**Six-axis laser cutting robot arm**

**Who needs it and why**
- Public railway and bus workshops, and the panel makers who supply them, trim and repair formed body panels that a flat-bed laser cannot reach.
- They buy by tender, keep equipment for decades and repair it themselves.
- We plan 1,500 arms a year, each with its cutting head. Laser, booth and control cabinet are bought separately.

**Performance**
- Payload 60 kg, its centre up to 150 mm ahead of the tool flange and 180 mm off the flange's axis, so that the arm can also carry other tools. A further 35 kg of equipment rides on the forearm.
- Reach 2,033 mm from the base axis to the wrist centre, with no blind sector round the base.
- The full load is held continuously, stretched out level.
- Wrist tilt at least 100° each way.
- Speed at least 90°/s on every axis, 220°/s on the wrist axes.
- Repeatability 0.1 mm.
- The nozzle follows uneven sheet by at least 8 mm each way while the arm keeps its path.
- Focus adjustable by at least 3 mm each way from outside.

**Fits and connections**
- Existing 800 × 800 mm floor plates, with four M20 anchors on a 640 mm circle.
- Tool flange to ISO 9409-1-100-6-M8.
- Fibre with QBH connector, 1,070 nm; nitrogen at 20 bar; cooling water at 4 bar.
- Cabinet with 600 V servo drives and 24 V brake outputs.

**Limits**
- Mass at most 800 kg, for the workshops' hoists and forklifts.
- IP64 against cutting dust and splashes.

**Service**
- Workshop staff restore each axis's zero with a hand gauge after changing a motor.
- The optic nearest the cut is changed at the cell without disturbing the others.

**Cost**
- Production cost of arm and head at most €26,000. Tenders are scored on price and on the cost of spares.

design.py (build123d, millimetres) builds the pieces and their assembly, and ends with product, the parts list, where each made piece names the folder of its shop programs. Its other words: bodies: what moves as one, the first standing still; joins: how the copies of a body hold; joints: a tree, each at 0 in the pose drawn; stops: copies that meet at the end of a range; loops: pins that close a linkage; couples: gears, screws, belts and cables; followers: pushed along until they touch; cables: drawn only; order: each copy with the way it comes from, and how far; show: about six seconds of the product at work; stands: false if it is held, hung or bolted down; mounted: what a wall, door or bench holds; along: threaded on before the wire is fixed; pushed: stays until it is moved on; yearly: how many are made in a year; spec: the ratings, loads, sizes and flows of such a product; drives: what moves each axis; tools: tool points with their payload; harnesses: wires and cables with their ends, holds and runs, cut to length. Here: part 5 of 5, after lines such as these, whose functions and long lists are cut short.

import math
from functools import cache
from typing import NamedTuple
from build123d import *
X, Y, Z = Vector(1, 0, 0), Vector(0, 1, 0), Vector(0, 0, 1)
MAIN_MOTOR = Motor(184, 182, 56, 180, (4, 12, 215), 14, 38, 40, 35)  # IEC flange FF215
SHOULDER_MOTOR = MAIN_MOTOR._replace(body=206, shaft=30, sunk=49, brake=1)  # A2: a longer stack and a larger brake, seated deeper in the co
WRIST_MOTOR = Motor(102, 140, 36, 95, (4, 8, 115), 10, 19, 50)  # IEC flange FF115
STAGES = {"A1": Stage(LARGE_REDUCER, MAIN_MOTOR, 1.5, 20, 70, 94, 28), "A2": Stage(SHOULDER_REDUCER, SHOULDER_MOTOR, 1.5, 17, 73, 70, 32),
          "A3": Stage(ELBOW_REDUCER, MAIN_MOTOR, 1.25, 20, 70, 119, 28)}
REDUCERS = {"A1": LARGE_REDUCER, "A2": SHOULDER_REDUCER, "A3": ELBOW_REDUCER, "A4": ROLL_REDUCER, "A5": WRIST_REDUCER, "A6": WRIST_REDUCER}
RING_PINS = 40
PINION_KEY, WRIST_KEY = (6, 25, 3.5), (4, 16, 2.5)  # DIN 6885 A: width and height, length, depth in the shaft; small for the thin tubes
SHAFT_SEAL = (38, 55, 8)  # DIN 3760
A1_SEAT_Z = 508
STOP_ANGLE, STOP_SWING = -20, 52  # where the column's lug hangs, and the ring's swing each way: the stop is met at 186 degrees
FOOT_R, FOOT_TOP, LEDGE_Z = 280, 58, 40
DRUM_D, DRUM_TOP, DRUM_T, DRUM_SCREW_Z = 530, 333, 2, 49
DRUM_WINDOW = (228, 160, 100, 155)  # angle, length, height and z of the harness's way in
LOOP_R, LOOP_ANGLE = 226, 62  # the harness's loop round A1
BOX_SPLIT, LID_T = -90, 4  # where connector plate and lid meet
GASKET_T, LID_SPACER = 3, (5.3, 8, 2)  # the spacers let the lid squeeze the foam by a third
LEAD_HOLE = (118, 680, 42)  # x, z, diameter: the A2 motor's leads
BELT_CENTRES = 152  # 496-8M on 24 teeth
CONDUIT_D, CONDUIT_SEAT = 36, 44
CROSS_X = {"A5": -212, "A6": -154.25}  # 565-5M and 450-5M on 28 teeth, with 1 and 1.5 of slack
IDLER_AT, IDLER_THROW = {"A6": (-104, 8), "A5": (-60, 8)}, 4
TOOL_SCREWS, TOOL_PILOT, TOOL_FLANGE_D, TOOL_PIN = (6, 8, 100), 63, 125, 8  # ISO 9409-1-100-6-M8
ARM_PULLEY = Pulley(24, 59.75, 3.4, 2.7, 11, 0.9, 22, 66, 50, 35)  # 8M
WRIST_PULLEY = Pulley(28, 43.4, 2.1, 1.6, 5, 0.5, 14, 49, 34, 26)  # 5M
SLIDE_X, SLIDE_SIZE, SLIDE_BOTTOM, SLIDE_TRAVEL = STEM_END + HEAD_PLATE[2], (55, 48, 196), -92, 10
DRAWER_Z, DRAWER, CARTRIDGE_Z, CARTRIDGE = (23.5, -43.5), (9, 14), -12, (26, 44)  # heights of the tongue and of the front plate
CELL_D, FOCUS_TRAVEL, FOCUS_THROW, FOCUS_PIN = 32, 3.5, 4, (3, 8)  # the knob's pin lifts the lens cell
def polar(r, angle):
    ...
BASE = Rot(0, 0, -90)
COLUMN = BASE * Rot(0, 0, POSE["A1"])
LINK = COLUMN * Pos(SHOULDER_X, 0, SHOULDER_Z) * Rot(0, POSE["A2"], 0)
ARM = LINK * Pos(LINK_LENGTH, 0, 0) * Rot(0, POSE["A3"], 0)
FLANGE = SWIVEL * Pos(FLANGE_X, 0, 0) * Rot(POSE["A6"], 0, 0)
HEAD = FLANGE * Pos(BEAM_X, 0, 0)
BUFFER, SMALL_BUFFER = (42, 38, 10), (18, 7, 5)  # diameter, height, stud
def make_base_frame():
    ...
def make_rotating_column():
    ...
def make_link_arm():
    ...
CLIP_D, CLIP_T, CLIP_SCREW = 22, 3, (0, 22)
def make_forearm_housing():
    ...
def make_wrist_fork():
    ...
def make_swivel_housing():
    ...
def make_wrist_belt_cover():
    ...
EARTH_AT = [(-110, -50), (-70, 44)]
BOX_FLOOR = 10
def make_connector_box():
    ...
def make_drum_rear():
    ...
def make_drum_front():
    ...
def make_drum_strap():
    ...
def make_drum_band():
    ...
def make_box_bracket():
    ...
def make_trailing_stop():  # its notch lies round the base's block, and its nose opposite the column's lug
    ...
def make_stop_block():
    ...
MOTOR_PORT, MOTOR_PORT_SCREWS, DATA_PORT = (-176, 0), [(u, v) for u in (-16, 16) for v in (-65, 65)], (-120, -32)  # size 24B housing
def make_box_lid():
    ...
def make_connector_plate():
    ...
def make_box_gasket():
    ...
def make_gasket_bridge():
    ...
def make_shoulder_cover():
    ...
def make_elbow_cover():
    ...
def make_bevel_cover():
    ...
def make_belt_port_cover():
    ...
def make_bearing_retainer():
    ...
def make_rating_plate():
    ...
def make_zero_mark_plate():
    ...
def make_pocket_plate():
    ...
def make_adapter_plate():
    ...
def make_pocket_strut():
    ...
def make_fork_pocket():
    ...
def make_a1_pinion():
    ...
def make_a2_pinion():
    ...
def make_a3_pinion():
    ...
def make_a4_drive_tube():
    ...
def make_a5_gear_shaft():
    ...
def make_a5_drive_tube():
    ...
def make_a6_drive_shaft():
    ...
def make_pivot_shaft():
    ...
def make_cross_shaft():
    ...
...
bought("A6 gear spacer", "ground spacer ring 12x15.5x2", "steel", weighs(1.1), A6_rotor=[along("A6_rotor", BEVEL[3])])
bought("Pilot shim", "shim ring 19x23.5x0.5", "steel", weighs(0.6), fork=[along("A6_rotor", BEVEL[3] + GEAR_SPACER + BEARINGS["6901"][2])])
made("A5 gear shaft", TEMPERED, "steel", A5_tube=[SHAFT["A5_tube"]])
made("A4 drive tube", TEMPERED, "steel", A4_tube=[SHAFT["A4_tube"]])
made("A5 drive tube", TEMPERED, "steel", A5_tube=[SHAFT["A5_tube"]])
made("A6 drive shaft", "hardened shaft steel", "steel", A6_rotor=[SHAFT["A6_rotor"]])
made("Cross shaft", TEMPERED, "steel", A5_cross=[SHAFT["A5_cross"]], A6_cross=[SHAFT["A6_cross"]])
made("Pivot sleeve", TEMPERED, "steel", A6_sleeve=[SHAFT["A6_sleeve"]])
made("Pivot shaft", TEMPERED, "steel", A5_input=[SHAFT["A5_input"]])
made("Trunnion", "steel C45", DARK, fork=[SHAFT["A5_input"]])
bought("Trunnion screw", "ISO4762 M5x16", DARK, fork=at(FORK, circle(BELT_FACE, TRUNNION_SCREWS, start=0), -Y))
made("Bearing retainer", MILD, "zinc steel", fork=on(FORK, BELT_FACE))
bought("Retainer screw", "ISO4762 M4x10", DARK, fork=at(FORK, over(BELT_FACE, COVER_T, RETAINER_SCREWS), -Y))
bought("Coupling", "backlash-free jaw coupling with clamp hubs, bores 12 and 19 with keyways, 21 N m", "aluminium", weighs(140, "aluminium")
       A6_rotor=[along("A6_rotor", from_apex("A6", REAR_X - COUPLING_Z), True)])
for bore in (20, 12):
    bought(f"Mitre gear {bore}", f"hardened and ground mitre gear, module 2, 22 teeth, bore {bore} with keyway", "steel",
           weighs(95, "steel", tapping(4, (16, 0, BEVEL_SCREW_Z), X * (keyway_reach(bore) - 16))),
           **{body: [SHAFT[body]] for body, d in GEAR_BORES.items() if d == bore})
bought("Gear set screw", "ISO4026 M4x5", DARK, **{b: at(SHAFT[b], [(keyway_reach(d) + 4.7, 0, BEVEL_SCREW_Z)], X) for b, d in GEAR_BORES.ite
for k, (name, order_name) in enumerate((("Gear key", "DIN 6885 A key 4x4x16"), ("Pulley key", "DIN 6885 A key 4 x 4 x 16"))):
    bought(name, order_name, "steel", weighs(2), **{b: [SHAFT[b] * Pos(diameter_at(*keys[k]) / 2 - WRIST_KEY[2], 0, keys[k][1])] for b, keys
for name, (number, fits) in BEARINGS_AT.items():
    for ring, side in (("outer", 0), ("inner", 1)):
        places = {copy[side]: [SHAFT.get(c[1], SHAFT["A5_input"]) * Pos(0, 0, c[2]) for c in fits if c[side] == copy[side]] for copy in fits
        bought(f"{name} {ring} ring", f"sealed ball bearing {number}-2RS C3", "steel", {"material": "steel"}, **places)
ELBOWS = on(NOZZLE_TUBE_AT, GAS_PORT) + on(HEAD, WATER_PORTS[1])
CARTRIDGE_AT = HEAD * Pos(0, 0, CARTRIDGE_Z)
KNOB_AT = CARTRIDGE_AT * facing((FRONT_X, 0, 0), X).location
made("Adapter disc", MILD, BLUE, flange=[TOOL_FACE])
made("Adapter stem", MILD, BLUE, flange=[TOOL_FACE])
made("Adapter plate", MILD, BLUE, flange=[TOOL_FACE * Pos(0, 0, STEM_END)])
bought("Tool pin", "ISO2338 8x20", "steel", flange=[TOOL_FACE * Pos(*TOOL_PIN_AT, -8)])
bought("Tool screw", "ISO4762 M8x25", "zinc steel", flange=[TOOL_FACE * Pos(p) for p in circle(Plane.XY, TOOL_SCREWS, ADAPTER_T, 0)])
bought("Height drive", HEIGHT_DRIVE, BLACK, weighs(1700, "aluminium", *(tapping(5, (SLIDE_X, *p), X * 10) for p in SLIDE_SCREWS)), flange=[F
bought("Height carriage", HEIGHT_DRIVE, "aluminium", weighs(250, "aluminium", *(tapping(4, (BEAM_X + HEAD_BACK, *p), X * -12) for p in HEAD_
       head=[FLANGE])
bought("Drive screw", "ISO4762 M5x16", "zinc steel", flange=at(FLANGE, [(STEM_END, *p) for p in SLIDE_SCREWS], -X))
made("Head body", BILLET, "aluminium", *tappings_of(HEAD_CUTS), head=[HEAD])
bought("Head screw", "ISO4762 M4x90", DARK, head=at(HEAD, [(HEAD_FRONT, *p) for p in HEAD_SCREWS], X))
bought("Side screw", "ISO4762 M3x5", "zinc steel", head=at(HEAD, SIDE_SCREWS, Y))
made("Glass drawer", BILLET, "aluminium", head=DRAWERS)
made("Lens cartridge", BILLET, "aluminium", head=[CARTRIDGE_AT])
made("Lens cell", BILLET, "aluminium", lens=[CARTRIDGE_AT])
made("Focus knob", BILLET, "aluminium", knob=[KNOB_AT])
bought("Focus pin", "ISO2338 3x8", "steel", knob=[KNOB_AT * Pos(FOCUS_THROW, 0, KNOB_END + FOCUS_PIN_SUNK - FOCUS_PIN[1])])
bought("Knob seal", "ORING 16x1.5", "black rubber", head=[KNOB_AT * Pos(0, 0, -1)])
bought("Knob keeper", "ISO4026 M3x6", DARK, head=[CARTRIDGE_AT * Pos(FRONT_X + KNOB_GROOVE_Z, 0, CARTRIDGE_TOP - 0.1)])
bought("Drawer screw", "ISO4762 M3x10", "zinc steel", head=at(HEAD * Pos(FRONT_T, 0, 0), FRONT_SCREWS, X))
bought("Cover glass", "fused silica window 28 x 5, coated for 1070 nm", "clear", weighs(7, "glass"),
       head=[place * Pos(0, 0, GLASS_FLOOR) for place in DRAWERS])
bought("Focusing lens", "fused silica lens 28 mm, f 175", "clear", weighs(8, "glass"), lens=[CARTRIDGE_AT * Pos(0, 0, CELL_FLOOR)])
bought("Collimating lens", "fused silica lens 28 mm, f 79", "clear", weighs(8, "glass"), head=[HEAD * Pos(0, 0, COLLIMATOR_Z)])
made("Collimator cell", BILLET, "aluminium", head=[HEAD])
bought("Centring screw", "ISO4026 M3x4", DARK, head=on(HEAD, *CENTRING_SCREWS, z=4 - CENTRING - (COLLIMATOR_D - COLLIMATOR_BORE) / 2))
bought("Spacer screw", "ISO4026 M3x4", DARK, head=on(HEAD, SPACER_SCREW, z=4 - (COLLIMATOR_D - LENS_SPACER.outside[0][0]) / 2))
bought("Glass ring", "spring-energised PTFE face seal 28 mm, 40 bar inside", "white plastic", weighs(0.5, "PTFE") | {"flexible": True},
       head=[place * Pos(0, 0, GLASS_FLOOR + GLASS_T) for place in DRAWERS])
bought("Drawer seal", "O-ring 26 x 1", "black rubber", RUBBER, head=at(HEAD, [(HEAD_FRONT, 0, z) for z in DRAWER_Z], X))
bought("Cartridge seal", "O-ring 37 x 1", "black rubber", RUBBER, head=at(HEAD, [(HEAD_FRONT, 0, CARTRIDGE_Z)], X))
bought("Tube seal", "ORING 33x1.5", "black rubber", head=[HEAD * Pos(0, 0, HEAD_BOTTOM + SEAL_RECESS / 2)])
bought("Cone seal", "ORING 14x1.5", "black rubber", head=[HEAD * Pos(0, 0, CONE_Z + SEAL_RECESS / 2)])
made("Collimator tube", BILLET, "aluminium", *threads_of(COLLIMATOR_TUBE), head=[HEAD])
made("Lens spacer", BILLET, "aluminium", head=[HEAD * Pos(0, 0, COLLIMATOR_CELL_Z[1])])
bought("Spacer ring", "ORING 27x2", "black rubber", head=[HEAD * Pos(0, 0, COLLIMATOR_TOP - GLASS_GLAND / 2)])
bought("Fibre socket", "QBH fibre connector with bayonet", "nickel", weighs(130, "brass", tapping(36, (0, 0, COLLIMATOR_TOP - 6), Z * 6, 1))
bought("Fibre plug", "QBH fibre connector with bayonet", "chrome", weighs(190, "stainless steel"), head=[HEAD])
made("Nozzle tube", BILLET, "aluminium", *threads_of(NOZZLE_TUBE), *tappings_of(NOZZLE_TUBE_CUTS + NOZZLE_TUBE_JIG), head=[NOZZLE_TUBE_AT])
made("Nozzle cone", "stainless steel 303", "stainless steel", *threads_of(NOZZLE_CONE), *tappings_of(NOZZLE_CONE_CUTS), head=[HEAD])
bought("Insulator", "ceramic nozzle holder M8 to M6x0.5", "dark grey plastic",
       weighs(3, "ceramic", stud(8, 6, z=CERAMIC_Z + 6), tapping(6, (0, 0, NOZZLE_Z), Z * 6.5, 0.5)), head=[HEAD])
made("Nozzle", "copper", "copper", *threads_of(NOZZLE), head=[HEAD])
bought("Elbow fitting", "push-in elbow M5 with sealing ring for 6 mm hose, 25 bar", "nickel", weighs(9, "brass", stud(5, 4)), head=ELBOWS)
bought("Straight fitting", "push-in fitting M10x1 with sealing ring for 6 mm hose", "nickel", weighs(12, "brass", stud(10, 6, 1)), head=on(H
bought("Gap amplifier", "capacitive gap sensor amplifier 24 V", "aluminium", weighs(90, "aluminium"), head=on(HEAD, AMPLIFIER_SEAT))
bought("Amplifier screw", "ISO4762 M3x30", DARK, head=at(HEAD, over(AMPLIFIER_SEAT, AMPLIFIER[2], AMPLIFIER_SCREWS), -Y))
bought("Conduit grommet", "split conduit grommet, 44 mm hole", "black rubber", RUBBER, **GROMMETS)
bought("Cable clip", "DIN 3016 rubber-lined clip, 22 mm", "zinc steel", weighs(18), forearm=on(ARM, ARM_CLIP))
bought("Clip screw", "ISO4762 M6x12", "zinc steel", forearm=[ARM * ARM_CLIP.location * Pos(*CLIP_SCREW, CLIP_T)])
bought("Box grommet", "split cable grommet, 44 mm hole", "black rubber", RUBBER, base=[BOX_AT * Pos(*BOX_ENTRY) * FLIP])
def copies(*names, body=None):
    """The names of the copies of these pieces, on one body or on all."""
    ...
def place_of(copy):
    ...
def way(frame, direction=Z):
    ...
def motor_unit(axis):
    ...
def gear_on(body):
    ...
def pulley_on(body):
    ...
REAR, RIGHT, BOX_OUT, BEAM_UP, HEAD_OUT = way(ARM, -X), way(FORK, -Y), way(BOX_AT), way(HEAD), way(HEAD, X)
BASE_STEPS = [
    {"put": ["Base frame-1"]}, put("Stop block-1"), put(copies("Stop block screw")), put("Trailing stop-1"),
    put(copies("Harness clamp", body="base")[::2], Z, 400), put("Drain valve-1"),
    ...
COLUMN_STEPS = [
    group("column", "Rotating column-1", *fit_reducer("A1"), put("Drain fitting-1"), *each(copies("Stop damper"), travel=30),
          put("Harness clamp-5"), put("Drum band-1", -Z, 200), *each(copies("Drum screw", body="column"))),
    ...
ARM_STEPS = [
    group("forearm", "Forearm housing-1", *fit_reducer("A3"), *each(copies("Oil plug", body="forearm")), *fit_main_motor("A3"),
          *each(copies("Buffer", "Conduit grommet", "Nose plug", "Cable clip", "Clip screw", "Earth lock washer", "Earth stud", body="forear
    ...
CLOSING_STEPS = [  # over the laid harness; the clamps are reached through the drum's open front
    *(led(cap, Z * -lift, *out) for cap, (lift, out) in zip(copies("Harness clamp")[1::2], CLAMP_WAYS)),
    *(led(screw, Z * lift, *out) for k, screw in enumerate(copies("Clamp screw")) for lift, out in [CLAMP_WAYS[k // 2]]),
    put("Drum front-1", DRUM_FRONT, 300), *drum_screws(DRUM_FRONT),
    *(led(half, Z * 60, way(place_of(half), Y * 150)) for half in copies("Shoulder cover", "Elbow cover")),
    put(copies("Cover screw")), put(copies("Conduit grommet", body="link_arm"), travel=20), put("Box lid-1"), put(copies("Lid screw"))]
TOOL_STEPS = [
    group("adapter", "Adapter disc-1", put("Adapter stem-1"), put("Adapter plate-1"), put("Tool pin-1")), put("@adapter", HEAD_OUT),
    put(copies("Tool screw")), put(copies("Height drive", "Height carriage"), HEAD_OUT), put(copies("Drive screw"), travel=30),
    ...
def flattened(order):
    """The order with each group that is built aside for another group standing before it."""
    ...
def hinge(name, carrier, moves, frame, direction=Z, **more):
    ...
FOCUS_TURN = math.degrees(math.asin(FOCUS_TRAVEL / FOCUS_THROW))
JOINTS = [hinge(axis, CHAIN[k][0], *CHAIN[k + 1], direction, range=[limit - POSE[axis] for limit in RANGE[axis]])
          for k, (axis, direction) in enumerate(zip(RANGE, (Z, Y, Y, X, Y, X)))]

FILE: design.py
JOINTS += [{"name": "height", "type": "slide", "on": "flange", "moves": "head", "at": HEAD.position, "axis": BEAM_UP, "range": [-SLIDE_TRAVEL, SLIDE_TRAVEL]},
           hinge("focus", "head", "knob", KNOB_AT, range=[-FOCUS_TURN, FOCUS_TURN], holds_by=["Knob seal-1", "Focus knob-1"]),
           {"name": "lens", "type": "slide", "on": "head", "moves": "lens", "at": CARTRIDGE_AT.position, "axis": BEAM_UP, "range": [-FOCUS_TRAVEL, FOCUS_TRAVEL]},
           *(hinge(body, "fork", body, place) for body, place in IDLERS.items()),
           hinge("trailing_stop", "base", "trailing_stop", BASE, range=[-STOP_SWING, STOP_SWING])]
# The A6 rotor runs in its motor on the forearm, but is one body with the shaft that the fork carries
JOINTS += [hinge(f"{axis}_rotor", carrier, f"{axis}_rotor", MOTOR[axis])
           for axis, carrier in zip(MOTOR, ("column", "column", "forearm", "forearm", "forearm", "fork"))]
JOINTS += [hinge(f"{axis}_crank_{k + 1}", OUTPUT_ON[axis], f"{axis}_crank_{k + 1}", crank_place(axis, k)) for axis in STAGES for k in range(3)]

JOINTS += [hinge(body, carrier, body, SHAFT[body]) for body, carrier in dict(
    A4_tube="forearm", A5_tube="fork", A5_cross="fork", A6_cross="fork", A5_input="fork", A6_sleeve="swivel", A6_input="swivel").items()]


def couple(follows, drive, between, **how):
    return {"follows": follows, "drive": drive, "between": between, **how}


def geared(follows, drive):
    return couple(follows, drive, [gear_on(follows), gear_on(drive)], ratio=-1)


def belted(follows, drive, belt):
    return couple(follows, drive, [pulley_on(follows), pulley_on(drive)], belt=belt)


# Each wrist train follows its own axis; that A4 also turns the A5 motor, and A5 the A6 motor, is left out
TURNING_PART = {"A1": ("reducer case", -1), "A2": ("cycloid disc", 1), "A3": ("reducer case", -1)}
COUPLES = [
    *(couple(f"{axis}_crank_{k}", axis, [f"{axis} crank-{k}", f"{axis} {part}-1"], ratio=sense * RING_PINS, unit=True)
      for axis, (part, sense) in TURNING_PART.items() for k in (1, 2, 3)),
    *(couple(f"{axis}_rotor", f"{axis}_crank_1", [f"{axis} pinion-1", f"{axis} crank-1"], ratio=-RATIO[axis] / RING_PINS, planet=True) for axis in STAGES),
    couple("A4_tube", "A4", ["A4 reducer input-1", "A4 reducer output-1"], ratio=RATIO["A4"], unit=True), belted("A4_rotor", "A4_tube", "Arm belt-1"),
    couple("A5_input", "A5", ["A5 reducer input-1", "A5 reducer case-1"], ratio=-RATIO["A5"], unit=True), belted("A5_cross", "A5_input", "A5 belt-1"),
    geared("A5_tube", "A5_cross"), belted("A5_rotor", "A5_tube", "Arm belt-2"),
    couple("A6_input", "A6", ["A6 reducer input-1", "A6 reducer output-1"], ratio=-RATIO["A6"], unit=True), geared("A6_sleeve", "A6_input"),
    belted("A6_cross", "A6_sleeve", "A6 belt-1"), geared("A6_rotor", "A6_cross"),
    *(couple(f"{axis}_idler", f"{axis}_cross", [*copies("Idler outer ring", body=f"{axis}_idler"), pulley_on(f"{axis}_cross")], belt=f"{axis} belt-1")
      for axis in CROSS_X)]

PRESSED_RINGS = {  # the one ring of each bearing that is pressed, and its seats copy by copy
    "Pilot bearing outer ring": ["Wrist fork-1"], "A4 tube bearing inner ring": ["A4 drive tube-1"], "A5 front bearing inner ring": ["A5 gear shaft-1"] * 2,
    "A5 rear bearing outer ring": ["A4 tube pulley-1"], "Lower cross bearing inner ring": copies("Cross shaft"),
    "Upper cross bearing inner ring": copies("Cross shaft"), "Sleeve bearing outer ring": ["Trunnion-1"] * 2,
    "Pivot bearing outer ring": [pulley_on("A6_sleeve")], "A6 input bearing outer ring": ["Swivel housing-1"], "Trunnion bearing outer ring": ["Swivel housing-1"],
    "Idler inner ring": copies("Idler eccentric", "Tall idler eccentric"), "Needle bearing": ["A5 drive tube-1"] * 2, "Sealed needle bearing": ["A5 drive tube-1"]}
JOINS = [
    *([ring, seat, "press"] for name, seats in PRESSED_RINGS.items() for ring, seat in zip(copies(name), seats)),
    *([seal, housing, "press"] for seal, housing in zip(copies("Shaft seal"), ["Rotating column-1"] * 2 + ["Forearm housing-1"])),
    *([grommet, wall, "press"] for grommet, wall in zip(copies("Conduit grommet", "Box grommet"), [
        "Rotating column-1", "Shoulder cover-1", "Elbow cover-1", "Forearm housing-1", "Forearm housing-1", "Connector box-1"])),
    ["A4 tube seal-1", "Seal cover-1", "press"], ["A5 tube seal-1", "A4 reducer input-1", "press"], ["A5 gear shaft-1", "A5 drive tube-1", "press"],
    *([f"Glass ring-{k}", f"Glass drawer-{k}", "press"] for k in (1, 2)), *([pin, "Base frame-1", "press"] for pin in copies("Bracket pin", "Diamond pin")),
    ["Centring pin-1", "Wrist fork-1", "press"], ["Tool pin-1", "Adapter disc-1", "press"], ["Focus pin-1", "Focus knob-1", "press"],
    ["Window trim-1", "Drum rear-1", "clamp"], ["Focusing lens-1", "Lens cell-1", "glue"], ["Collimating lens-1", "Collimator cell-1", "glue"],
    ["Coupling-1", "A6 drive shaft-1", "clamp"], ["Coupling-1", motor_unit("A6")[1], "clamp"],
    ["Rating plate-1", "Rotating column-1", "glue"], ["Zero mark plate-1", "Wrist fork-1", "glue"],
    *([f"Pocket strut-{k}", f"{name}-{k}", "weld"] for k in (1, 2) for name in ("Pocket plate", "Fork pocket")),
    ["Adapter stem-1", "Adapter disc-1", "weld"], ["Adapter stem-1", "Adapter plate-1", "weld"]]

DRIVE_RATINGS = {"A1": (2200, 6700, 128), "A2": (4800, 7800, 102), "A3": (1568, 3900, 128), "A4": (250, 600, 260), "A5": (250, 600, 245),
                 "A6": (190, 300, 322)}  # N m rated and peak, degrees a second


# ================================================================ wiring
# Supplies, all but the head's 48 V fused in the control cabinet, whose two-channel stop circuit takes the torque off the drives and drops the brakes:
#   600 V link, six servo drives: 13 A (40 A peak) for A1 and A3, 16 A (40 A peak) for A2, 3 A (9 A peak) for A4 to A6; by the motor socket and one motor cable each
#   24 V brake outputs: 0.9 A for A1 and A3, 1.2 A for A2, 0.5 A for A4 to A6; by a pair in each motor cable
#   24 V, 0.3 A, and RS-485 for the converter board, by the data socket; the board makes 5 V and 3.3 V
#   resolvers and winding sensors: excited and read by the board at J1 to J6, by one screened cable of four pairs each
#   screens: all are gripped by the screen clamp in the box and by the motors' plugs; the resolvers' also end on the board's chassis pad
#   earth: from the motor socket's leading contact to the box, and by 4 mm2 across A1, A2 and A3 to a stud on each casting
#   cutting head, from the booth's roof: 48 V 2 A and the bus for the height drive, 24 V for the gap amplifier, water, cutting gas, the fibre;
#     the 48 V come from the head's own fused supply, which the same stop circuit cuts
def spots(frame, *points):
    return [(frame * Pos(*p)).position for p in points]


def end(copy, by, frame, point, out, **more):
    return {"on": copy, "by": by, "at": spots(frame, point)[0], "out": way(frame, out), **more}


def held(copy, point, direction):
    return {"by": copy, **loose(place_of(copy), point, direction)}


def loose(frame, point, direction):
    return {"at": spots(frame, point)[0], "along": way(frame, direction)}


def lead(start, finish, length, frame=Pos(), *points, **more):
    return {"via": [start, length, *spots(frame, *points), finish], **more}


# mm2, diameter, amps of a phase and of the brake
MOTOR_CABLE = {MAIN_MOTOR: ("2.5", 10.8, 13, 0.9), SHOULDER_MOTOR: ("4", 12, 16, 1.2), WRIST_MOTOR: ("0.75", 8.1, 3, 0.5)}
MOTOR_CORES = {"U": "brown", "V": "black", "PE": "green-yellow", "BRAKE+": "white", "BRAKE-": "blue", "W": "grey"}
RESOLVER_CORES = {"SIN": "green", "COS": "grey", "EXC+": "white", "TEMP": "red", "SCREEN": "clear",
                  "SIN_REF": "yellow", "COS_REF": "pink", "EXC-": "brown", "GND": "blue"}
DATA_WIRES = {"+24V": "red", "BUS_A": "white", "GND": "blue", "BUS_B": "brown"}


def resolver_net(axis, core):
    return core if core in ("EXC+", "EXC-", "GND", "SCREEN") else f"{axis}_{core}"


def motor_cables(k, axis):
    size, d, amps, brake = MOTOR_CABLE[motor_of(axis)]
    return [{"kind": f"6x{size} screened robot cable 600 V", "d": d, "from": "motor socket", "to": f"{axis} power",
             "cores": [[f"{axis}_{core}", str(6 * k + n + 1), str(n + 1),
                        *((f"{colour} 0.75 mm2", brake) if "BRAKE" in core else (colour, 0 if core == "PE" else amps))]
                       for n, (core, colour) in enumerate(MOTOR_CORES.items())]},
            {"kind": "8x0.14 screened robot cable", "d": 5.4, "from": f"{axis} input", "to": f"{axis} resolver",
             "cores": [[resolver_net(axis, core), str(n + 1), str(n + 1), colour, 0.05] for n, (core, colour) in enumerate(RESOLVER_CORES.items())]}]


LOOP_LOW, LOOP_HIGH, LOOP_TURN = FOOT_TOP + 6 + CLAMP_RISE, A1_SEAT_Z - CLAMP_RISE, LOOP_ANGLE + 70
LOOP_BEND = (LOOP_HIGH - LOOP_LOW) / 2
A1_LOOP = [*((*polar(LOOP_R - 20, LOOP_ANGLE + a), LOOP_LOW) for a in (10, 40)),
           *((*polar(LOOP_R - 7 + up / 12, LOOP_TURN + math.degrees(ahead / LOOP_R)), LOOP_LOW + LOOP_BEND + up)
             for ahead, up in (polar(LOOP_BEND, a) for a in range(-90, 91, 30))),
           (*polar(LOOP_R, LOOP_ANGLE + 35), LOOP_HIGH)]
CONDUIT = {"cover": "conduit 29"}
BONDS = {"box earth": (2, -X), "column earth in": (4, -Y), "column earth out": (5, Y), "link earth in": (6, X), "link earth out": (7, X), "arm earth": (8, X)}
ROBOT_HARNESS = {
    "name": "Robot", "after": "Motor plug-12",  # the split grommets and the screen clamp are closed round it as it is laid
    # The motor socket has crimped contacts in six modules
    "ends": {"motor socket": end("Motor socket-1", "ferrule", LID_AT, (*MOTOR_PORT, LID_T - 12), -Z, row=way(LID_AT, Y), pitch=2.8),
             **{f"{axis} input": {"board": "Converter board-1", "ref": f"J{k + 1}", "keyed": "numbered sleeves and stepped lengths"} for k, axis in enumerate(MOTOR)},
             **{f"{axis} {use}": end(motor_unit(axis)[n - 2], f"M23 {pins}", SOCKETS[axis][n], (PLUG_REACH, 0, SOCKET_RISE), X,
                                     drawn=f"Motor plug-{2 * k + n + 1}", keyed="numbered sleeves and stepped lengths")
                for k, axis in enumerate(MOTOR) for n, (use, pins) in enumerate((("power", 6), ("resolver", 9)))},
             **{name: end(f"Earth stud-{k}", "ring M6", place, (0, 0, 0), out, row=way(place))
                for name, (k, out) in BONDS.items() for place in [place_of(f"Earth stud-{k}")]}},
    "holds": {"screens": held("Screen clamp-1", (0, 0, 8), Z), "box": held("Box grommet-1", (0, 0, 2), Z),
              **{name: held(f"Harness clamp-{2 * k + 1}", (0, 0, CLAMP_RISE), X) | {"after": f"Harness clamp-{2 * k + 2}"}
                 for k, name in enumerate(("drum", "base", "column"))},
              **{name: held(f"Conduit grommet-{k}", (0, 0, -2), Z) for name, k in (("rib", 1), ("arm right", 4), ("arm left", 5))},
              **{name: held(copy, (0, 0, -2), Z) | {"after": copy} for name, copy in zip(("shoulder", "elbow"), copies("Conduit grommet", body="link_arm"))},
              "in link": loose(LINK, (130, -215, 0), X),
              "over A3": loose(ARM, (40, 170, 150), -X), "clip": held("Cable clip-1", (0, 0, CLIP_D / 2 + CLIP_T + 0.5), X)},
    "runs": [lead("motor socket", "screens", 87), lead("box earth", "screens", 120), lead("screens", "box", BOX_FLOOR + 10),
             *(lead(f"{axis} input", "screens", 275 + 30 * k, BOX_AT, (-30, 10 + 6 * k, 82), (-120, 10 + 6 * k, 70)) for k, axis in enumerate(MOTOR)),
             lead("box", "drum", 326, BASE, (*polar(DRUM_D / 2 - 10, DRUM_WINDOW[0]), DRUM_WINDOW[3] + 10), (*polar(LOOP_R - 6, 245), 115), cover="braid"),
             lead("drum", "base", 520, BASE, *((*polar(LOOP_R - 6, a), LOOP_LOW) for a in (-55, -20, 15)), cover="braid"),
             lead("base", "column", 1290, BASE, *A1_LOOP, cover="braid"),
             lead("column", "A1 power", 530, COLUMN, (180, 85, 520), (182, 0, 590), (128, -90, 680)),
             lead("column", "A1 resolver", 550, COLUMN, (176, 100, 522), (172, 10, 610), (140, -70, 730)),
             lead("column", "A2 power", 800, COLUMN, (196, 112, 530), (195, 70, 600), (135, 120, 672), (LEAD_HOLE[0], 205, LEAD_HOLE[1]), (150, 272, 780), (190, 225, 900)),
             lead("column", "A2 resolver", 780, COLUMN, (186, 122, 530), (182, 85, 600), (125, 130, 682), (LEAD_HOLE[0] - 6, 205, LEAD_HOLE[1] + 9), (140, 278, 780), (190, 262, 890)),
             lead("column", "rib", 420, COLUMN, (208, 85, 512), (226, 0, 570), cover="braid"),
             lead("rib", "shoulder", 1000, COLUMN, (228, -400, 575), (285, -560, 690), (345, -440, 810), **CONDUIT),
             lead("column", "column earth in", 330, COLUMN, (190, 90, 520), (190, 50, 590), (150, 8, 630)),
             lead("rib", "column earth out", 300, COLUMN, (224, -40, 590), (198, 12, 602), (145, 0, 628)),
             lead("shoulder", "link earth in", 170, LINK, (0, -280, 0), (12, -222, -22)), lead("in link", "link earth out", 160),
             lead("shoulder", "in link", 192, LINK, (35, -248, 0), cover="braid"),
             lead("in link", "elbow", 790, LINK, (420, -210, 0), (740, -200, 0), (825, -228, 0), cover="braid"),
             # The elbow's loop is clamped untwisted at the middle of A3's travel, and so twists under 130 degrees a metre each way
             lead("elbow", "arm right", 1100, ARM, (-6, -450, 0), (44, -575, 16), (164, -626, 59), (282, -575, 102), (330, -450, 119), (290, -310, 104),
                  (232, -180, 84), **CONDUIT),
             lead("arm right", "arm left", 206, **CONDUIT),
             lead("arm left", "over A3", 255, ARM, (212, 146, 88), (180, 172, 112), (120, 176, 142), cover="sleeve"),
             lead("over A3", "A3 power", 220, ARM, (-35, 185, 152), (-92, 207, 125)), lead("over A3", "A3 resolver", 225, ARM, (-25, 195, 152), (-80, 245, 125)),
             lead("over A3", "clip", 385, ARM, (-70, 155, 130), (-150, 175, 40), cover="sleeve"),
             lead("clip", "A4 power", 255), lead("clip", "A4 resolver", 285), lead("clip", "A5 power", 215), lead("clip", "A5 resolver", 246),
             lead("clip", "A6 power", 450, ARM, (-450, 160, 25), (-530, 135, 130)), lead("clip", "A6 resolver", 475, ARM, (-470, 160, 15), (-560, 130, 120)),
             lead("clip", "arm earth", 160)],
    "wires": [["PE", f"{start}.1", f"{finish}.1", "4 mm2 flex green-yellow"] for start, finish in zip(list(BONDS)[::2], list(BONDS)[1::2])],
    "cables": [cable for k, axis in enumerate(MOTOR) for cable in motor_cables(k, axis)]}
DATA_HARNESS = {
    "name": "Data", "after": "Socket screw-1",
    "ends": {"socket": end("Data socket-1", "solder", LID_AT, (*DATA_PORT, LID_T - 9), -Z, row=way(LID_AT, Y), pitch=3.5),
             "board": {"board": "Converter board-1", "ref": "J7"}},
    "runs": [lead("socket", "board", 180, BOX_AT, (-70, -32, 62), (-10, -32, 70), cover="twisted")],
    "wires": [[net, f"socket.{n + 1}", f"board.{n + 1}", f"AWG22 {colour}", 0.3] for n, (net, colour) in enumerate(DATA_WIRES.items())]}
EARTH_HARNESS = {
    "name": "Earth", "after": "Socket screw-1",
    "ends": {"socket": end("Motor socket-1", "ferrule", LID_AT, (MOTOR_PORT[0] + 12, -48, LID_T - 12), -Z),
             "stud": end("Earth stud-1", "ring M6", BOX_AT, (*EARTH_AT[0], BOX_FLOOR + LOCK_WASHER[2]), -X, row=BOX_OUT)},
    "runs": [lead("socket", "stud", 110)],
    "wires": [["PE", "socket.1", "stud.1", "4 mm2 flex green-yellow"]]}

HEAD_TIE, HEAD_EXIT = (-64, 12, 128), (-52, 18, 185)
HEAD_LINES = {"gas": ("white PA12 hose 6x4, 27 bar", 6), "water in": ("white PU hose 6x4", 6), "water out": ("white PU hose 6x4", 6), "height": ("M12 hybrid servo cable", 7),
              "gap": ("M8 robot sensor cable", 4)}
HEAD_HARNESS = {
    "name": "Head",
    "ends": {"gas": end("Elbow fitting-1", "fitting", ELBOWS[0], (ELBOW_REACH, 0, ELBOW_RISE), X),
             "water out": end("Elbow fitting-2", "fitting", ELBOWS[1], (ELBOW_REACH, 0, ELBOW_RISE), X),
             "height": end("Height drive-1", "lead", FLANGE, (SLIDE_X + 30, SLIDE_SIZE[1] / 2, 10), Y),
             "gap": end("Gap amplifier-1", "M8 4", place_of("Gap amplifier-1"), (10, AMPLIFIER[1] / 2 + 8, 9), Y),
             "roof": {"by": "open", "body": "flange", "at": spots(HEAD, HEAD_EXIT)[0], "out": -BEAM_UP}},  # the lines run on unbroken
    "holds": {"tie": {"tie": "Height drive-1", **loose(HEAD, HEAD_TIE, Z)}},
    "runs": [lead("gas", "tie", 225, HEAD, (-14, 34, 20)), lead("water out", "tie", 190), lead("height", "tie", 170, HEAD, (-75, 62, 50)),
             lead("gap", "tie", 175, HEAD, (-15, -36, 88), (-45, -20, 70), (-60, 5, 80)), lead("tie", "roof", 62)],
    "cables": [{"kind": kind, "d": d, "from": name, "to": "roof"} for name, (kind, d) in HEAD_LINES.items() if name != "water in"]}
WATER_EXIT = spots(place_of("Straight fitting-1"), (0, 0, 128))[0]
WATER_HARNESS = {
    "name": "Water inlet",
    "ends": {"head": end("Straight fitting-1", "fitting", place_of("Straight fitting-1"), (0, 0, 18), Z),
             "roof": {"by": "open", "body": "head", "at": WATER_EXIT, "out": -BEAM_UP}},
    "runs": [lead("head", "roof", 110)],
    "cables": [{"kind": HEAD_LINES["water in"][0], "d": HEAD_LINES["water in"][1], "from": "head", "to": "roof"}]}
SENSOR_HARNESS = {
    "name": "Nozzle sensor",
    "ends": {"amplifier": end("Gap amplifier-1", "lead", place_of("Gap amplifier-1"), (10, -AMPLIFIER[1] / 2 - 8, 9), -Y),
             "nozzle": end("Insulator-1", "lead", HEAD, (0, -6.5, CERAMIC_Z - 1.5), -Y)},
    "runs": [lead("amplifier", "nozzle", 140, HEAD, (0, -28, -110))],
    "cables": [{"kind": "coax RG178", "d": 1.8, "from": "amplifier", "to": "nozzle"}]}
DRAIN_HARNESS = {
    "name": "Oil drain", "after": "A1 output screw-1",
    "ends": {"reducer": end("Drain fitting-1", "fitting", place_of("Drain fitting-1"), (0, 0, DRAIN_FITTING_L), Z),
             "valve": end("Drain valve-1", "fitting", place_of("Drain valve-1"), (0, 0, -DRAIN_VALVE_L), -Z)},
    "runs": [lead("reducer", "valve", 545, BASE, (0, -40, 120), (0, -140, 19))],
    "cables": [{"kind": "black PA12 hose 8x6", "d": 8, "from": "reducer", "to": "valve"}]}
HARNESSES = [ROBOT_HARNESS, DATA_HARNESS, EARTH_HARNESS, DRAIN_HARNESS, HEAD_HARNESS, WATER_HARNESS, SENSOR_HARNESS]

# The booth's own lines, which hang from its roof: the laser's fibre with its sleeve, and what the head's harness goes on as
FIBRE_SLEEVE = [["head", spots(HEAD, p)[0], way(HEAD, direction)] for p, direction in (((0, 0, FIBRE_PLUG_TOP), Z), ((-20, 46, 330), Vector(-0.3, 0.5, 0.8)))]
FIBRE_WAY = [((70, -1115, 1732), (0.55, 0.83, 0)), ((270, -880, 1686), (0.7, 0.7, 0.1)), ((395, -770, 1748), (0.6, 0.5, 0.6)), ((457, -700, 2030), Z)]
HOSE_WAY = [((100, -1010, 1458), (0.7, 0.7, 0)), ((392, -755, 1760), (0.4, 0.3, 0.85)), ((442, -690, 2030), Z)]
BOOTH_LINES = [
    {"d": 20, "finish": "black rubber", "through": FIBRE_SLEEVE},
    {"d": 13, "finish": "#e6d53a plastic", "through": [FIBRE_SLEEVE[1], *(["base", *p] for p in FIBRE_WAY)]},
    *({"d": d, "finish": "white plastic" if "hose" in kind else "black rubber",
       "through": [["head", WATER_EXIT, BEAM_UP] if name == "water in" else ["flange", spots(HEAD, HEAD_EXIT)[0] + Vector(*polar(5, 72 * k)), BEAM_UP],
                   ["flange", spots(HEAD, (-80, 26, 228 - 6 * k))[0], way(HEAD, Y - 2 * X)],
                   *(["base", Vector(p) + Vector(2, 0, -6) * (k - 2), direction] for p, direction in HOSE_WAY)]}
      for k, (name, (kind, d)) in enumerate(HEAD_LINES.items()))]


if __name__ == "__main__":
    assembly = Compound(children=[
        *placed("Base frame", make_base_frame()),  # Base frame
        *placed("Drum rear", make_drum_rear()),  # Drum rear
        *placed("Drum front", make_drum_front()),  # Drum front
        *placed("Drum strap", make_drum_strap()),  # Drum strap
        *placed("Strap screw", make_button_screw(6, 8)),  # Strap screw
        *placed("Window trim", make_edge_trim()),  # Window trim
        *placed("Drum band", make_drum_band()),  # Drum band
        *placed("Drum screw", make_button_screw(6, 12)),  # Drum screw
        *placed("Trailing stop", make_trailing_stop()),  # Trailing stop
        *placed("Stop block", make_stop_block()),  # Stop block
        *placed("Stop block screw", make_cap_screw(8, 40)),  # Stop block screw
        *placed("Stop damper", make_stop_damper()),  # Stop damper
        *placed("Small buffer", make_buffer(*SMALL_BUFFER)),  # Small buffer
        *placed("Drain fitting", make_drain_fitting()),  # Drain fitting
        *placed("Drain valve", make_drain_valve()),  # Drain valve
        *placed("Harness clamp", make_harness_clamp()),  # Harness clamp
        *placed("Clamp screw", make_cap_screw(6, 55)),  # Clamp screw
        *placed("Box bracket", make_box_bracket()),  # Box bracket
        *placed("Bracket screw", make_cap_screw(10, 25)),  # Bracket screw
        *placed("Bracket pin", make_dowel(8, 20)),  # Bracket pin
        *placed("Diamond pin", make_diamond_pin()),  # Diamond pin
        *placed("Connector box", make_connector_box()),  # Connector box
        *placed("Sealing ring", make_washer(*SEALING_RING)),  # Sealing ring
        *placed("Box screw", make_cap_screw(6, 20)),  # Box screw
        *placed("Earth lock washer", make_washer(*LOCK_WASHER)),  # Earth lock washer
        *placed("Earth stud", make_cap_screw(6, 10)),  # Earth stud
        *placed("Screen clamp", make_screen_clamp()),  # Screen clamp
        *placed("Screen clamp screw", make_cap_screw(4, 20)),  # Screen clamp screw
        *placed("Board post", make_board_post()),  # Board post
        *placed("Converter board", make_converter_board()),  # Converter board
        *placed("Board screw", make_cap_screw(3, 6)),  # Board screw
        *placed("Gasket bridge", make_gasket_bridge()),  # Gasket bridge
        *placed("Box gasket", make_box_gasket()),  # Box gasket
        *placed("Lid spacer", make_washer(*LID_SPACER)),  # Lid spacer
        *placed("Connector plate", make_connector_plate()),  # Connector plate
        *placed("Box lid", make_box_lid()),  # Box lid
        *placed("Plate screw", make_cap_screw(5, 16)),  # Plate screw
        *placed("Lid screw", make_cap_screw(5, 16)),  # Lid screw
        *placed("Motor socket", make_motor_socket()),  # Motor socket
        *placed("Socket screw", make_cap_screw(4, 8)),  # Socket screw
        *placed("Data socket", make_data_socket()),  # Data socket
        *placed("Rotating column", make_rotating_column()),  # Rotating column
        *placed("Rating plate", make_rating_plate()),  # Rating plate
        *placed("Pocket plate", make_pocket_plate()),  # Pocket plate
        *placed("Pocket strut", make_pocket_strut()),  # Pocket strut
        *placed("Fork pocket", make_fork_pocket()),  # Fork pocket
        *placed("Pocket screw", make_cap_screw(12, 25)),  # Pocket screw
        *placed("Crown eye bolt", make_eye_bolt()),  # Crown eye bolt
        *placed("Eye bolt", make_eye_bolt()),  # Eye bolt
        *placed("Buffer", make_buffer(*BUFFER)),  # Buffer
        *placed("Gauge cartridge", make_gauge_cartridge("A1")),  # Gauge cartridge
        *placed("Shoulder gauge cartridge", make_gauge_cartridge("A2")),  # Shoulder gauge cartridge
        *placed("Long gauge cartridge", make_gauge_cartridge("A3")),  # Long gauge cartridge
        *placed("Oil plug", make_screw_plug()),  # Oil plug
        *placed("Link arm", make_link_arm()),  # Link arm
        *placed("Shoulder cover", make_shoulder_cover()),  # Shoulder cover
        *placed("Elbow cover", make_elbow_cover()),  # Elbow cover
        *placed("Cover screw", make_button_screw(6, 12)),  # Cover screw
        *placed("Forearm housing", make_forearm_housing()),  # Forearm housing
        *placed("Nose plug", make_screw_plug()),  # Nose plug
        *placed("Belt port cover", make_belt_port_cover()),  # Belt port cover
        *placed("Belt port screw", make_button_screw(5, 12)),  # Belt port screw
        *placed("Wrist housing", make_wrist_housing()),  # Wrist housing
        *placed("Seal cover", make_seal_cover()),  # Seal cover
        *placed("Seal cover O-ring", make_o_ring(*COVER_RING)),  # Seal cover O-ring
        *placed("A4 tube seal", make_lip_seal(*SHAFT_SEAL)),  # A4 tube seal
        *placed("Seal cover screw", make_cap_screw(5, 16)),  # Seal cover screw
        *placed("Taper plug", make_taper_plug()),  # Taper plug
        *placed("Wrist fork", make_wrist_fork()),  # Wrist fork
        *placed("Zero mark plate", make_zero_mark_plate()),  # Zero mark plate
        *placed("Wrist buffer", make_buffer(*SMALL_BUFFER)),  # Wrist buffer
        *placed("Bevel cover", make_bevel_cover()),  # Bevel cover
        *placed("Bevel cover screw", make_button_screw(4, 10)),  # Bevel cover screw
        *placed("Wrist belt cover", make_wrist_belt_cover()),  # Wrist belt cover
        *placed("Belt cover screw", make_cap_screw(5, 16)),  # Belt cover screw
        *placed("Swivel housing", make_swivel_housing()),  # Swivel housing
        *placed("Swivel plug", make_button_screw(6, 8)),  # Swivel plug
        *placed("Tool flange", make_tool_flange()),  # Tool flange
        *placed("Main motor case", make_motor_case(MAIN_MOTOR)),  # Main motor case
        *placed("Main motor cap", make_motor_cap(MAIN_MOTOR)),  # Main motor cap
        *placed("Main motor stator", make_motor_stator(MAIN_MOTOR)),  # Main motor stator
        *placed("Main motor rotor", make_motor_rotor(MAIN_MOTOR)),  # Main motor rotor
        *placed("Main motor brake", make_motor_brake(MAIN_MOTOR)),  # Main motor brake
        *placed("Main motor resolver", make_motor_resolver(MAIN_MOTOR)),  # Main motor resolver
        *placed("Main motor bearing", make_motor_bearing(MAIN_MOTOR)),  # Main motor bearing
        *placed("Main motor socket", make_angle_socket()),  # Main motor socket
        *placed("Shoulder motor case", make_motor_case(SHOULDER_MOTOR)),  # Shoulder motor case
        *placed("Shoulder motor cap", make_motor_cap(SHOULDER_MOTOR)),  # Shoulder motor cap
        *placed("Shoulder motor stator", make_motor_stator(SHOULDER_MOTOR)),  # Shoulder motor stator
        *placed("Shoulder motor rotor", make_motor_rotor(SHOULDER_MOTOR)),  # Shoulder motor rotor
        *placed("Shoulder motor brake", make_motor_brake(SHOULDER_MOTOR)),  # Shoulder motor brake
        *placed("Shoulder motor resolver", make_motor_resolver(SHOULDER_MOTOR)),  # Shoulder motor resolver
        *placed("Shoulder motor bearing", make_motor_bearing(SHOULDER_MOTOR)),  # Shoulder motor bearing
        *placed("Shoulder motor socket", make_angle_socket()),  # Shoulder motor socket
        *placed("Wrist motor case", make_motor_case(WRIST_MOTOR)),  # Wrist motor case
        *placed("Wrist motor cap", make_motor_cap(WRIST_MOTOR)),  # Wrist motor cap
        *placed("Wrist motor stator", make_motor_stator(WRIST_MOTOR)),  # Wrist motor stator
        *placed("Wrist motor rotor", make_motor_rotor(WRIST_MOTOR)),  # Wrist motor rotor
        *placed("Wrist motor brake", make_motor_brake(WRIST_MOTOR)),  # Wrist motor brake
        *placed("Wrist motor resolver", make_motor_resolver(WRIST_MOTOR)),  # Wrist motor resolver
        *placed("Wrist motor bearing", make_motor_bearing(WRIST_MOTOR)),  # Wrist motor bearing
        *placed("Wrist motor socket", make_angle_socket()),  # Wrist motor socket
        *placed("Motor plug", make_round_plug()),  # Motor plug
        *placed("A1 reducer case", make_reducer_case(REDUCERS["A1"])),  # A1 reducer case
        *placed("A1 reducer output", make_reducer_output("A1")),  # A1 reducer output
        *placed("A1 main bearing", make_main_bearing(REDUCERS["A1"])),  # A1 main bearing
        *placed("A1 output seal", make_output_seal(REDUCERS["A1"])),  # A1 output seal
        *placed("A1 O-ring", make_o_ring(*spigot_ring(REDUCERS["A1"]))),  # A1 O-ring
        *placed("A1 cycloid disc", make_cycloid_disc("A1")),  # A1 cycloid disc
        *placed("A1 crank", make_crank("A1")),  # A1 crank
        *placed("A2 reducer case", make_reducer_case(REDUCERS["A2"])),  # A2 reducer case
        *placed("A2 reducer output", make_reducer_output("A2")),  # A2 reducer output
        *placed("A2 main bearing", make_main_bearing(REDUCERS["A2"])),  # A2 main bearing
        *placed("A2 output seal", make_output_seal(REDUCERS["A2"])),  # A2 output seal
        *placed("A2 O-ring", make_o_ring(*spigot_ring(REDUCERS["A2"]))),  # A2 O-ring
        *placed("A2 cycloid disc", make_cycloid_disc("A2")),  # A2 cycloid disc
        *placed("A2 crank", make_crank("A2")),  # A2 crank
        *placed("A3 reducer case", make_reducer_case(REDUCERS["A3"])),  # A3 reducer case
        *placed("A3 reducer output", make_reducer_output("A3")),  # A3 reducer output
        *placed("A3 main bearing", make_main_bearing(REDUCERS["A3"])),  # A3 main bearing
        *placed("A3 output seal", make_output_seal(REDUCERS["A3"])),  # A3 output seal
        *placed("A3 O-ring", make_o_ring(*spigot_ring(REDUCERS["A3"]))),  # A3 O-ring
        *placed("A3 cycloid disc", make_cycloid_disc("A3")),  # A3 cycloid disc
        *placed("A3 crank", make_crank("A3")),  # A3 crank
        *placed("A4 reducer case", make_reducer_case(REDUCERS["A4"])),  # A4 reducer case
        *placed("A4 reducer output", make_reducer_output("A4")),  # A4 reducer output
        *placed("A4 main bearing", make_main_bearing(REDUCERS["A4"])),  # A4 main bearing
        *placed("A4 output seal", make_output_seal(REDUCERS["A4"])),  # A4 output seal
        *placed("A4 O-ring", make_o_ring(*spigot_ring(REDUCERS["A4"]))),  # A4 O-ring
        *placed("A5 reducer case", make_reducer_case(REDUCERS["A5"])),  # A5 reducer case
        *placed("A5 reducer output", make_reducer_output("A5")),  # A5 reducer output
        *placed("A5 main bearing", make_main_bearing(REDUCERS["A5"])),  # A5 main bearing
        *placed("A5 output seal", make_output_seal(REDUCERS["A5"])),  # A5 output seal
        *placed("A5 O-ring", make_o_ring(*spigot_ring(REDUCERS["A5"]))),  # A5 O-ring
        *placed("A6 reducer case", make_reducer_case(REDUCERS["A6"])),  # A6 reducer case
        *placed("A6 reducer output", make_reducer_output("A6")),  # A6 reducer output
        *placed("A6 main bearing", make_main_bearing(REDUCERS["A6"])),  # A6 main bearing
        *placed("A6 output seal", make_output_seal(REDUCERS["A6"])),  # A6 output seal
        *placed("A6 O-ring", make_o_ring(*spigot_ring(REDUCERS["A6"]))),  # A6 O-ring
        *placed("A1 pinion", make_a1_pinion()),  # A1 pinion
        *placed("A2 pinion", make_a2_pinion()),  # A2 pinion
        *placed("A3 pinion", make_a3_pinion()),  # A3 pinion
        *placed("Pinion key", make_key(PINION_KEY)),  # Pinion key
        *placed("Pinion screw", make_cap_screw(6, 80)),  # Pinion screw
        *placed("A3 pinion screw", make_cap_screw(6, 110)),  # A3 pinion screw
        *placed("Shaft seal", make_lip_seal(*SHAFT_SEAL)),  # Shaft seal
        *placed("A1 case screw", make_cap_screw(10, 30)),  # A1 case screw
        *placed("A2 case screw", make_cap_screw(10, 30)),  # A2 case screw
        *placed("A3 case screw", make_cap_screw(10, 30)),  # A3 case screw
        *placed("A4 case screw", make_cap_screw(6, 20)),  # A4 case screw
        *placed("Wrist screw", make_cap_screw(6, 45)),  # Wrist screw
        *placed("A5 case screw", make_cap_screw(5, 20)),  # A5 case screw
        *placed("A6 case screw", make_cap_screw(5, 20)),  # A6 case screw
        *placed("A1 output screw", make_cap_screw(12, 50)),  # A1 output screw
        *placed("A2 output screw", make_cap_screw(12, 45)),  # A2 output screw
        *placed("A3 output screw", make_cap_screw(12, 45)),  # A3 output screw
        *placed("A4 output screw", make_cap_screw(8, 80)),  # A4 output screw
        *placed("A5 output washer", make_washer(*MOTOR_WASHER)),  # A5 output washer
        *placed("A5 output screw", make_cap_screw(8, 25)),  # A5 output screw
        *placed("A6 output screw", make_cap_screw(8, 25)),  # A6 output screw
        *placed("Centring pin", make_dowel(12, 24)),  # Centring pin
        *placed("Main motor screw", make_cap_screw(12, 30)),  # Main motor screw
        *placed("A3 motor screw", make_cap_screw(12, 35)),  # A3 motor screw
        *placed("Motor washer", make_washer(*MOTOR_WASHER)),  # Motor washer
        *placed("Wrist motor screw", make_cap_screw(8, 25)),  # Wrist motor screw
        *placed("Lantern screw", make_cap_screw(8, 110)),  # Lantern screw
        *placed("Motor lantern", make_motor_lantern()),  # Motor lantern
        *placed("A4 reducer input", make_reducer_input("A4")),  # A4 reducer input
        *placed("A5 reducer input", make_reducer_input("A5")),  # A5 reducer input
        *placed("A6 reducer input", make_reducer_input("A6")),  # A6 reducer input
        *placed("Motor pulley", make_motor_pulley()),  # Motor pulley
        *placed("A4 tube pulley", make_a4_tube_pulley()),  # A4 tube pulley
        *placed("A5 tube pulley", make_a5_tube_pulley()),  # A5 tube pulley
        *placed("Wrist pulley", make_wrist_pulley()),  # Wrist pulley
        *placed("Pivot pulley", make_pivot_pulley()),  # Pivot pulley
        *placed("Pulley set screw", make_set_screw(4, 5)),  # Pulley set screw
        *placed("Arm belt", make_belt(ARM_PULLEY, BELT_CENTRES)),  # Arm belt
        *placed("A5 belt", make_belt(WRIST_PULLEY, -CROSS_X["A5"], IDLER_AT["A5"])),  # A5 belt
        *placed("A6 belt", make_belt(WRIST_PULLEY, -CROSS_X["A6"], IDLER_AT["A6"])),  # A6 belt
        *placed("Idler eccentric", make_idler_eccentric()),  # Idler eccentric
        *placed("Idler outer ring", make_bearing_ring("6303", outer=True)),  # Idler outer ring
        *placed("Idler inner ring", make_bearing_ring("6303", outer=False)),  # Idler inner ring
        *placed("Idler screw", make_cap_screw(6, 40)),  # Idler screw
        *placed("Tall idler eccentric", make_tall_idler_eccentric()),  # Tall idler eccentric
        *placed("Tall idler screw", make_cap_screw(6, 55)),  # Tall idler screw
        *placed("Needle bearing", make_needle_bearing("HK1210")),  # Needle bearing
        *placed("Sealed needle bearing", make_needle_bearing("HK1216")),  # Sealed needle bearing
        *placed("A5 tube seal", make_lip_seal(*TUBE_LIP_SEAL)),  # A5 tube seal
        *placed("A5 gear spacer", make_washer(*A5_GEAR_SPACER)),  # A5 gear spacer
        *placed("A6 gear spacer", make_washer(*A6_GEAR_SPACER)),  # A6 gear spacer
        *placed("Pilot shim", make_washer(*PILOT_SHIM)),  # Pilot shim

        *placed("A5 gear shaft", make_a5_gear_shaft()),  # A5 gear shaft
        *placed("A4 drive tube", make_a4_drive_tube()),  # A4 drive tube
        *placed("A5 drive tube", make_a5_drive_tube()),  # A5 drive tube
        *placed("A6 drive shaft", make_a6_drive_shaft()),  # A6 drive shaft
        *placed("Cross shaft", make_cross_shaft()),  # Cross shaft
        *placed("Pivot sleeve", make_pivot_sleeve()),  # Pivot sleeve
        *placed("Pivot shaft", make_pivot_shaft()),  # Pivot shaft
        *placed("Trunnion", make_trunnion()),  # Trunnion
        *placed("Trunnion screw", make_cap_screw(5, 16)),  # Trunnion screw
        *placed("Bearing retainer", make_bearing_retainer()),  # Bearing retainer
        *placed("Retainer screw", make_cap_screw(4, 10)),  # Retainer screw
        *placed("Coupling", make_coupling()),  # Coupling
        *placed("Mitre gear 20", make_mitre_gear(20)),  # Mitre gear 20
        *placed("Mitre gear 12", make_mitre_gear(12)),  # Mitre gear 12
        *placed("Gear set screw", make_set_screw(4, 5)),  # Gear set screw
        *placed("Gear key", make_key(WRIST_KEY)),  # Gear key
        *placed("Pulley key", make_key(WRIST_KEY)),  # Pulley key
        *placed("Pilot bearing outer ring", make_bearing_ring("6901", outer=True)),  # Pilot bearing outer ring
        *placed("Pilot bearing inner ring", make_bearing_ring("6901", outer=False)),  # Pilot bearing inner ring
        *placed("A4 tube bearing outer ring", make_bearing_ring("6907", outer=True)),  # A4 tube bearing outer ring
        *placed("A4 tube bearing inner ring", make_bearing_ring("6907", outer=False)),  # A4 tube bearing inner ring
        *placed("A5 front bearing outer ring", make_bearing_ring("6304", outer=True)),  # A5 front bearing outer ring
        *placed("A5 front bearing inner ring", make_bearing_ring("6304", outer=False)),  # A5 front bearing inner ring
        *placed("A5 rear bearing outer ring", make_bearing_ring("6905", outer=True)),  # A5 rear bearing outer ring
        *placed("A5 rear bearing inner ring", make_bearing_ring("6905", outer=False)),  # A5 rear bearing inner ring
        *placed("Lower cross bearing outer ring", make_bearing_ring("6304", outer=True)),  # Lower cross bearing outer ring
        *placed("Lower cross bearing inner ring", make_bearing_ring("6304", outer=False)),  # Lower cross bearing inner ring
        *placed("Upper cross bearing outer ring", make_bearing_ring("6304", outer=True)),  # Upper cross bearing outer ring
        *placed("Upper cross bearing inner ring", make_bearing_ring("6304", outer=False)),  # Upper cross bearing inner ring
        *placed("Sleeve bearing outer ring", make_bearing_ring("6904", outer=True)),  # Sleeve bearing outer ring
        *placed("Sleeve bearing inner ring", make_bearing_ring("6904", outer=False)),  # Sleeve bearing inner ring
        *placed("Pivot bearing outer ring", make_bearing_ring("6000", outer=True)),  # Pivot bearing outer ring
        *placed("Pivot bearing inner ring", make_bearing_ring("6000", outer=False)),  # Pivot bearing inner ring
        *placed("A6 input bearing outer ring", make_bearing_ring("6904", outer=True)),  # A6 input bearing outer ring
        *placed("A6 input bearing inner ring", make_bearing_ring("6904", outer=False)),  # A6 input bearing inner ring
        *placed("Trunnion bearing outer ring", make_bearing_ring("6812", outer=True)),  # Trunnion bearing outer ring
        *placed("Trunnion bearing inner ring", make_bearing_ring("6812", outer=False)),  # Trunnion bearing inner ring
        *placed("Adapter disc", make_adapter_disc()),  # Adapter disc
        *placed("Adapter stem", make_adapter_stem()),  # Adapter stem
        *placed("Adapter plate", make_adapter_plate()),  # Adapter plate
        *placed("Tool pin", make_dowel(TOOL_PIN, 20)),  # Tool pin
        *placed("Tool screw", make_cap_screw(8, 25)),  # Tool screw
        *placed("Height drive", make_height_drive()),  # Height drive
        *placed("Height carriage", make_height_carriage()),  # Height carriage
        *placed("Drive screw", make_cap_screw(5, 16)),  # Drive screw
        *placed("Head body", make_head_body()),  # Head body
        *placed("Head screw", make_cap_screw(4, 90)),  # Head screw
        *placed("Side screw", make_cap_screw(3, 5)),  # Side screw
        *placed("Glass drawer", make_glass_drawer()),  # Glass drawer
        *placed("Lens cartridge", make_lens_cartridge()),  # Lens cartridge
        *placed("Lens cell", make_lens_cell()),  # Lens cell
        *placed("Focus knob", make_focus_knob()),  # Focus knob
        *placed("Focus pin", make_dowel(*FOCUS_PIN)),  # Focus pin
        *placed("Knob seal", make_o_ring(*SMALL_SEAL)),  # Knob seal
        *placed("Knob keeper", make_set_screw(3, 6)),  # Knob keeper
        *placed("Drawer screw", make_cap_screw(3, 10)),  # Drawer screw
        *placed("Cover glass", make_optic(GLASS_T)),  # Cover glass
        *placed("Focusing lens", make_optic(LENS_T)),  # Focusing lens
        *placed("Collimating lens", make_optic(LENS_T)),  # Collimating lens
        *placed("Collimator cell", make_collimator_cell()),  # Collimator cell
        *placed("Centring screw", make_set_screw(3, 4)),  # Centring screw
        *placed("Spacer screw", make_set_screw(3, 4)),  # Spacer screw
        *placed("Glass ring", make_glass_ring()),  # Glass ring
        *placed("Drawer seal", make_tongue_seal(DRAWER)),  # Drawer seal
        *placed("Cartridge seal", make_tongue_seal(CARTRIDGE)),  # Cartridge seal
        *placed("Tube seal", make_o_ring(*TUBE_SEAL)),  # Tube seal
        *placed("Cone seal", make_o_ring(*CONE_SEAL)),  # Cone seal
        *placed("Collimator tube", make_collimator_tube()),  # Collimator tube
        *placed("Lens spacer", make_lens_spacer()),  # Lens spacer
        *placed("Spacer ring", make_o_ring(*SPACER_RING)),  # Spacer ring
        *placed("Fibre socket", make_fibre_socket()),  # Fibre socket
        *placed("Fibre plug", make_fibre_plug()),  # Fibre plug
        *placed("Nozzle tube", make_nozzle_tube()),  # Nozzle tube
        *placed("Nozzle cone", make_nozzle_cone()),  # Nozzle cone
        *placed("Insulator", make_insulator()),  # Insulator
        *placed("Nozzle", make_nozzle()),  # Nozzle
        *placed("Elbow fitting", make_elbow_fitting()),  # Elbow fitting
        *placed("Straight fitting", make_straight_fitting()),  # Straight fitting
        *placed("Gap amplifier", make_gap_amplifier()),  # Gap amplifier
        *placed("Amplifier screw", make_cap_screw(3, 30)),  # Amplifier screw
        *placed("Conduit grommet", make_grommet(CONDUIT_D)),  # Conduit grommet
        *placed("Cable clip", make_cable_clip()),  # Cable clip
        *placed("Clip screw", make_cap_screw(6, 12)),  # Clip screw
        *placed("Box grommet", make_grommet(LOOP_D)),  # Box grommet
    ])

product = {
    "name": "Six-axis laser cutting robot",
    "yearly": 1500,
    "pieces": PIECES,
    "bodies": {body: copies(*PIECES, body=body) for body in ["base", *(joint["moves"] for joint in JOINTS)]},
    "joins": JOINS,
    "joints": JOINTS,
    "couples": COUPLES,
    "followers": [{"joint": "trailing_stop", "between": ["Trailing stop-1", *copies("Stop damper")], "pushed": True}],
    "loops": [{"between": ["lens", "knob"], "type": "slot", "at": place_of("Focus pin-1").position + HEAD_OUT, "axis": HEAD_OUT, "along": way(HEAD, Y)}],
    "stops": [{"joint": joint, "at": side * limit, "between": between} for side in (1, -1) for joint, limit, between in (
        ("height", SLIDE_TRAVEL, ["Height carriage-1", "Height drive-1"]), ("focus", FOCUS_TURN, ["Lens cell-1", "Head body-1"]),
        ("trailing_stop", STOP_SWING, ["Trailing stop-1", "Stop block-1"]))],
    # The A6 motor turns with A5 as well as with A4
    "drives": [*({"joint": axis, "by": motor_unit(axis)[:2], "rated": rated, "peak": peak, "speed": speed, "brake": True,
                  **({"with": "A4"} if axis in ("A5", "A6") else {})} for axis, (rated, peak, speed) in DRIVE_RATINGS.items()),
               {"joint": "height", "by": ["Height drive-1", "Height carriage-1"], "rated": 300, "peak": 600, "speed": 250, "brake": True}],
    "tools": [{"on": "Tool flange-1", "at": FLANGE.position, "payload_kg": 60}],
    "harnesses": HARNESSES,
    "cables": BOOTH_LINES,
    "order": flattened(BASE_STEPS + COLUMN_STEPS + ARM_STEPS + CLOSING_STEPS + TOOL_STEPS),
    "show": [{"move": {"A1": 30, "A2": 44, "A3": -26, "A5": -20}, "seconds": 1.4},
             {"move": {"A1": -20, "A2": 56, "A3": -44, "A5": -14, "height": -8}, "seconds": 1.6, "steady": True},
             {"move": {"A4": 50, "A5": -35, "A6": -45, "height": 6}, "seconds": 1.1},
             {"move": {"A1": 10, "A4": -45, "A6": 40}, "seconds": 1.3},
             {"move": {"A1": 0, "A2": 0, "A3": 0, "A4": 0, "A5": 0, "A6": 0, "height": 0}, "seconds": 1.4}],
    "stands": False,
    "mounted": ["Base frame-1"],  # on four M20 anchors and two pins of the site
    "spec": {"grams": 712000,
             "ip": 64, "mates": [["Tool flange-1", "PCD 100"]],
             "flows": [{"of": "nitrogen gas", "bar": 20, "in": spots(ELBOWS[0], (ELBOW_REACH - 2, 0, ELBOW_RISE))[0],
                        "out": spots(HEAD, (0, 0, NOZZLE_TIP + 1))[0], "bore": 1.5},
                       {"of": "water", "bar": 4, "in": spots(place_of("Straight fitting-1"), (0, 0, 16))[0],
                        "out": spots(ELBOWS[1], (ELBOW_REACH - 2, 0, ELBOW_RISE))[0], "bore": 2.5}]},
}
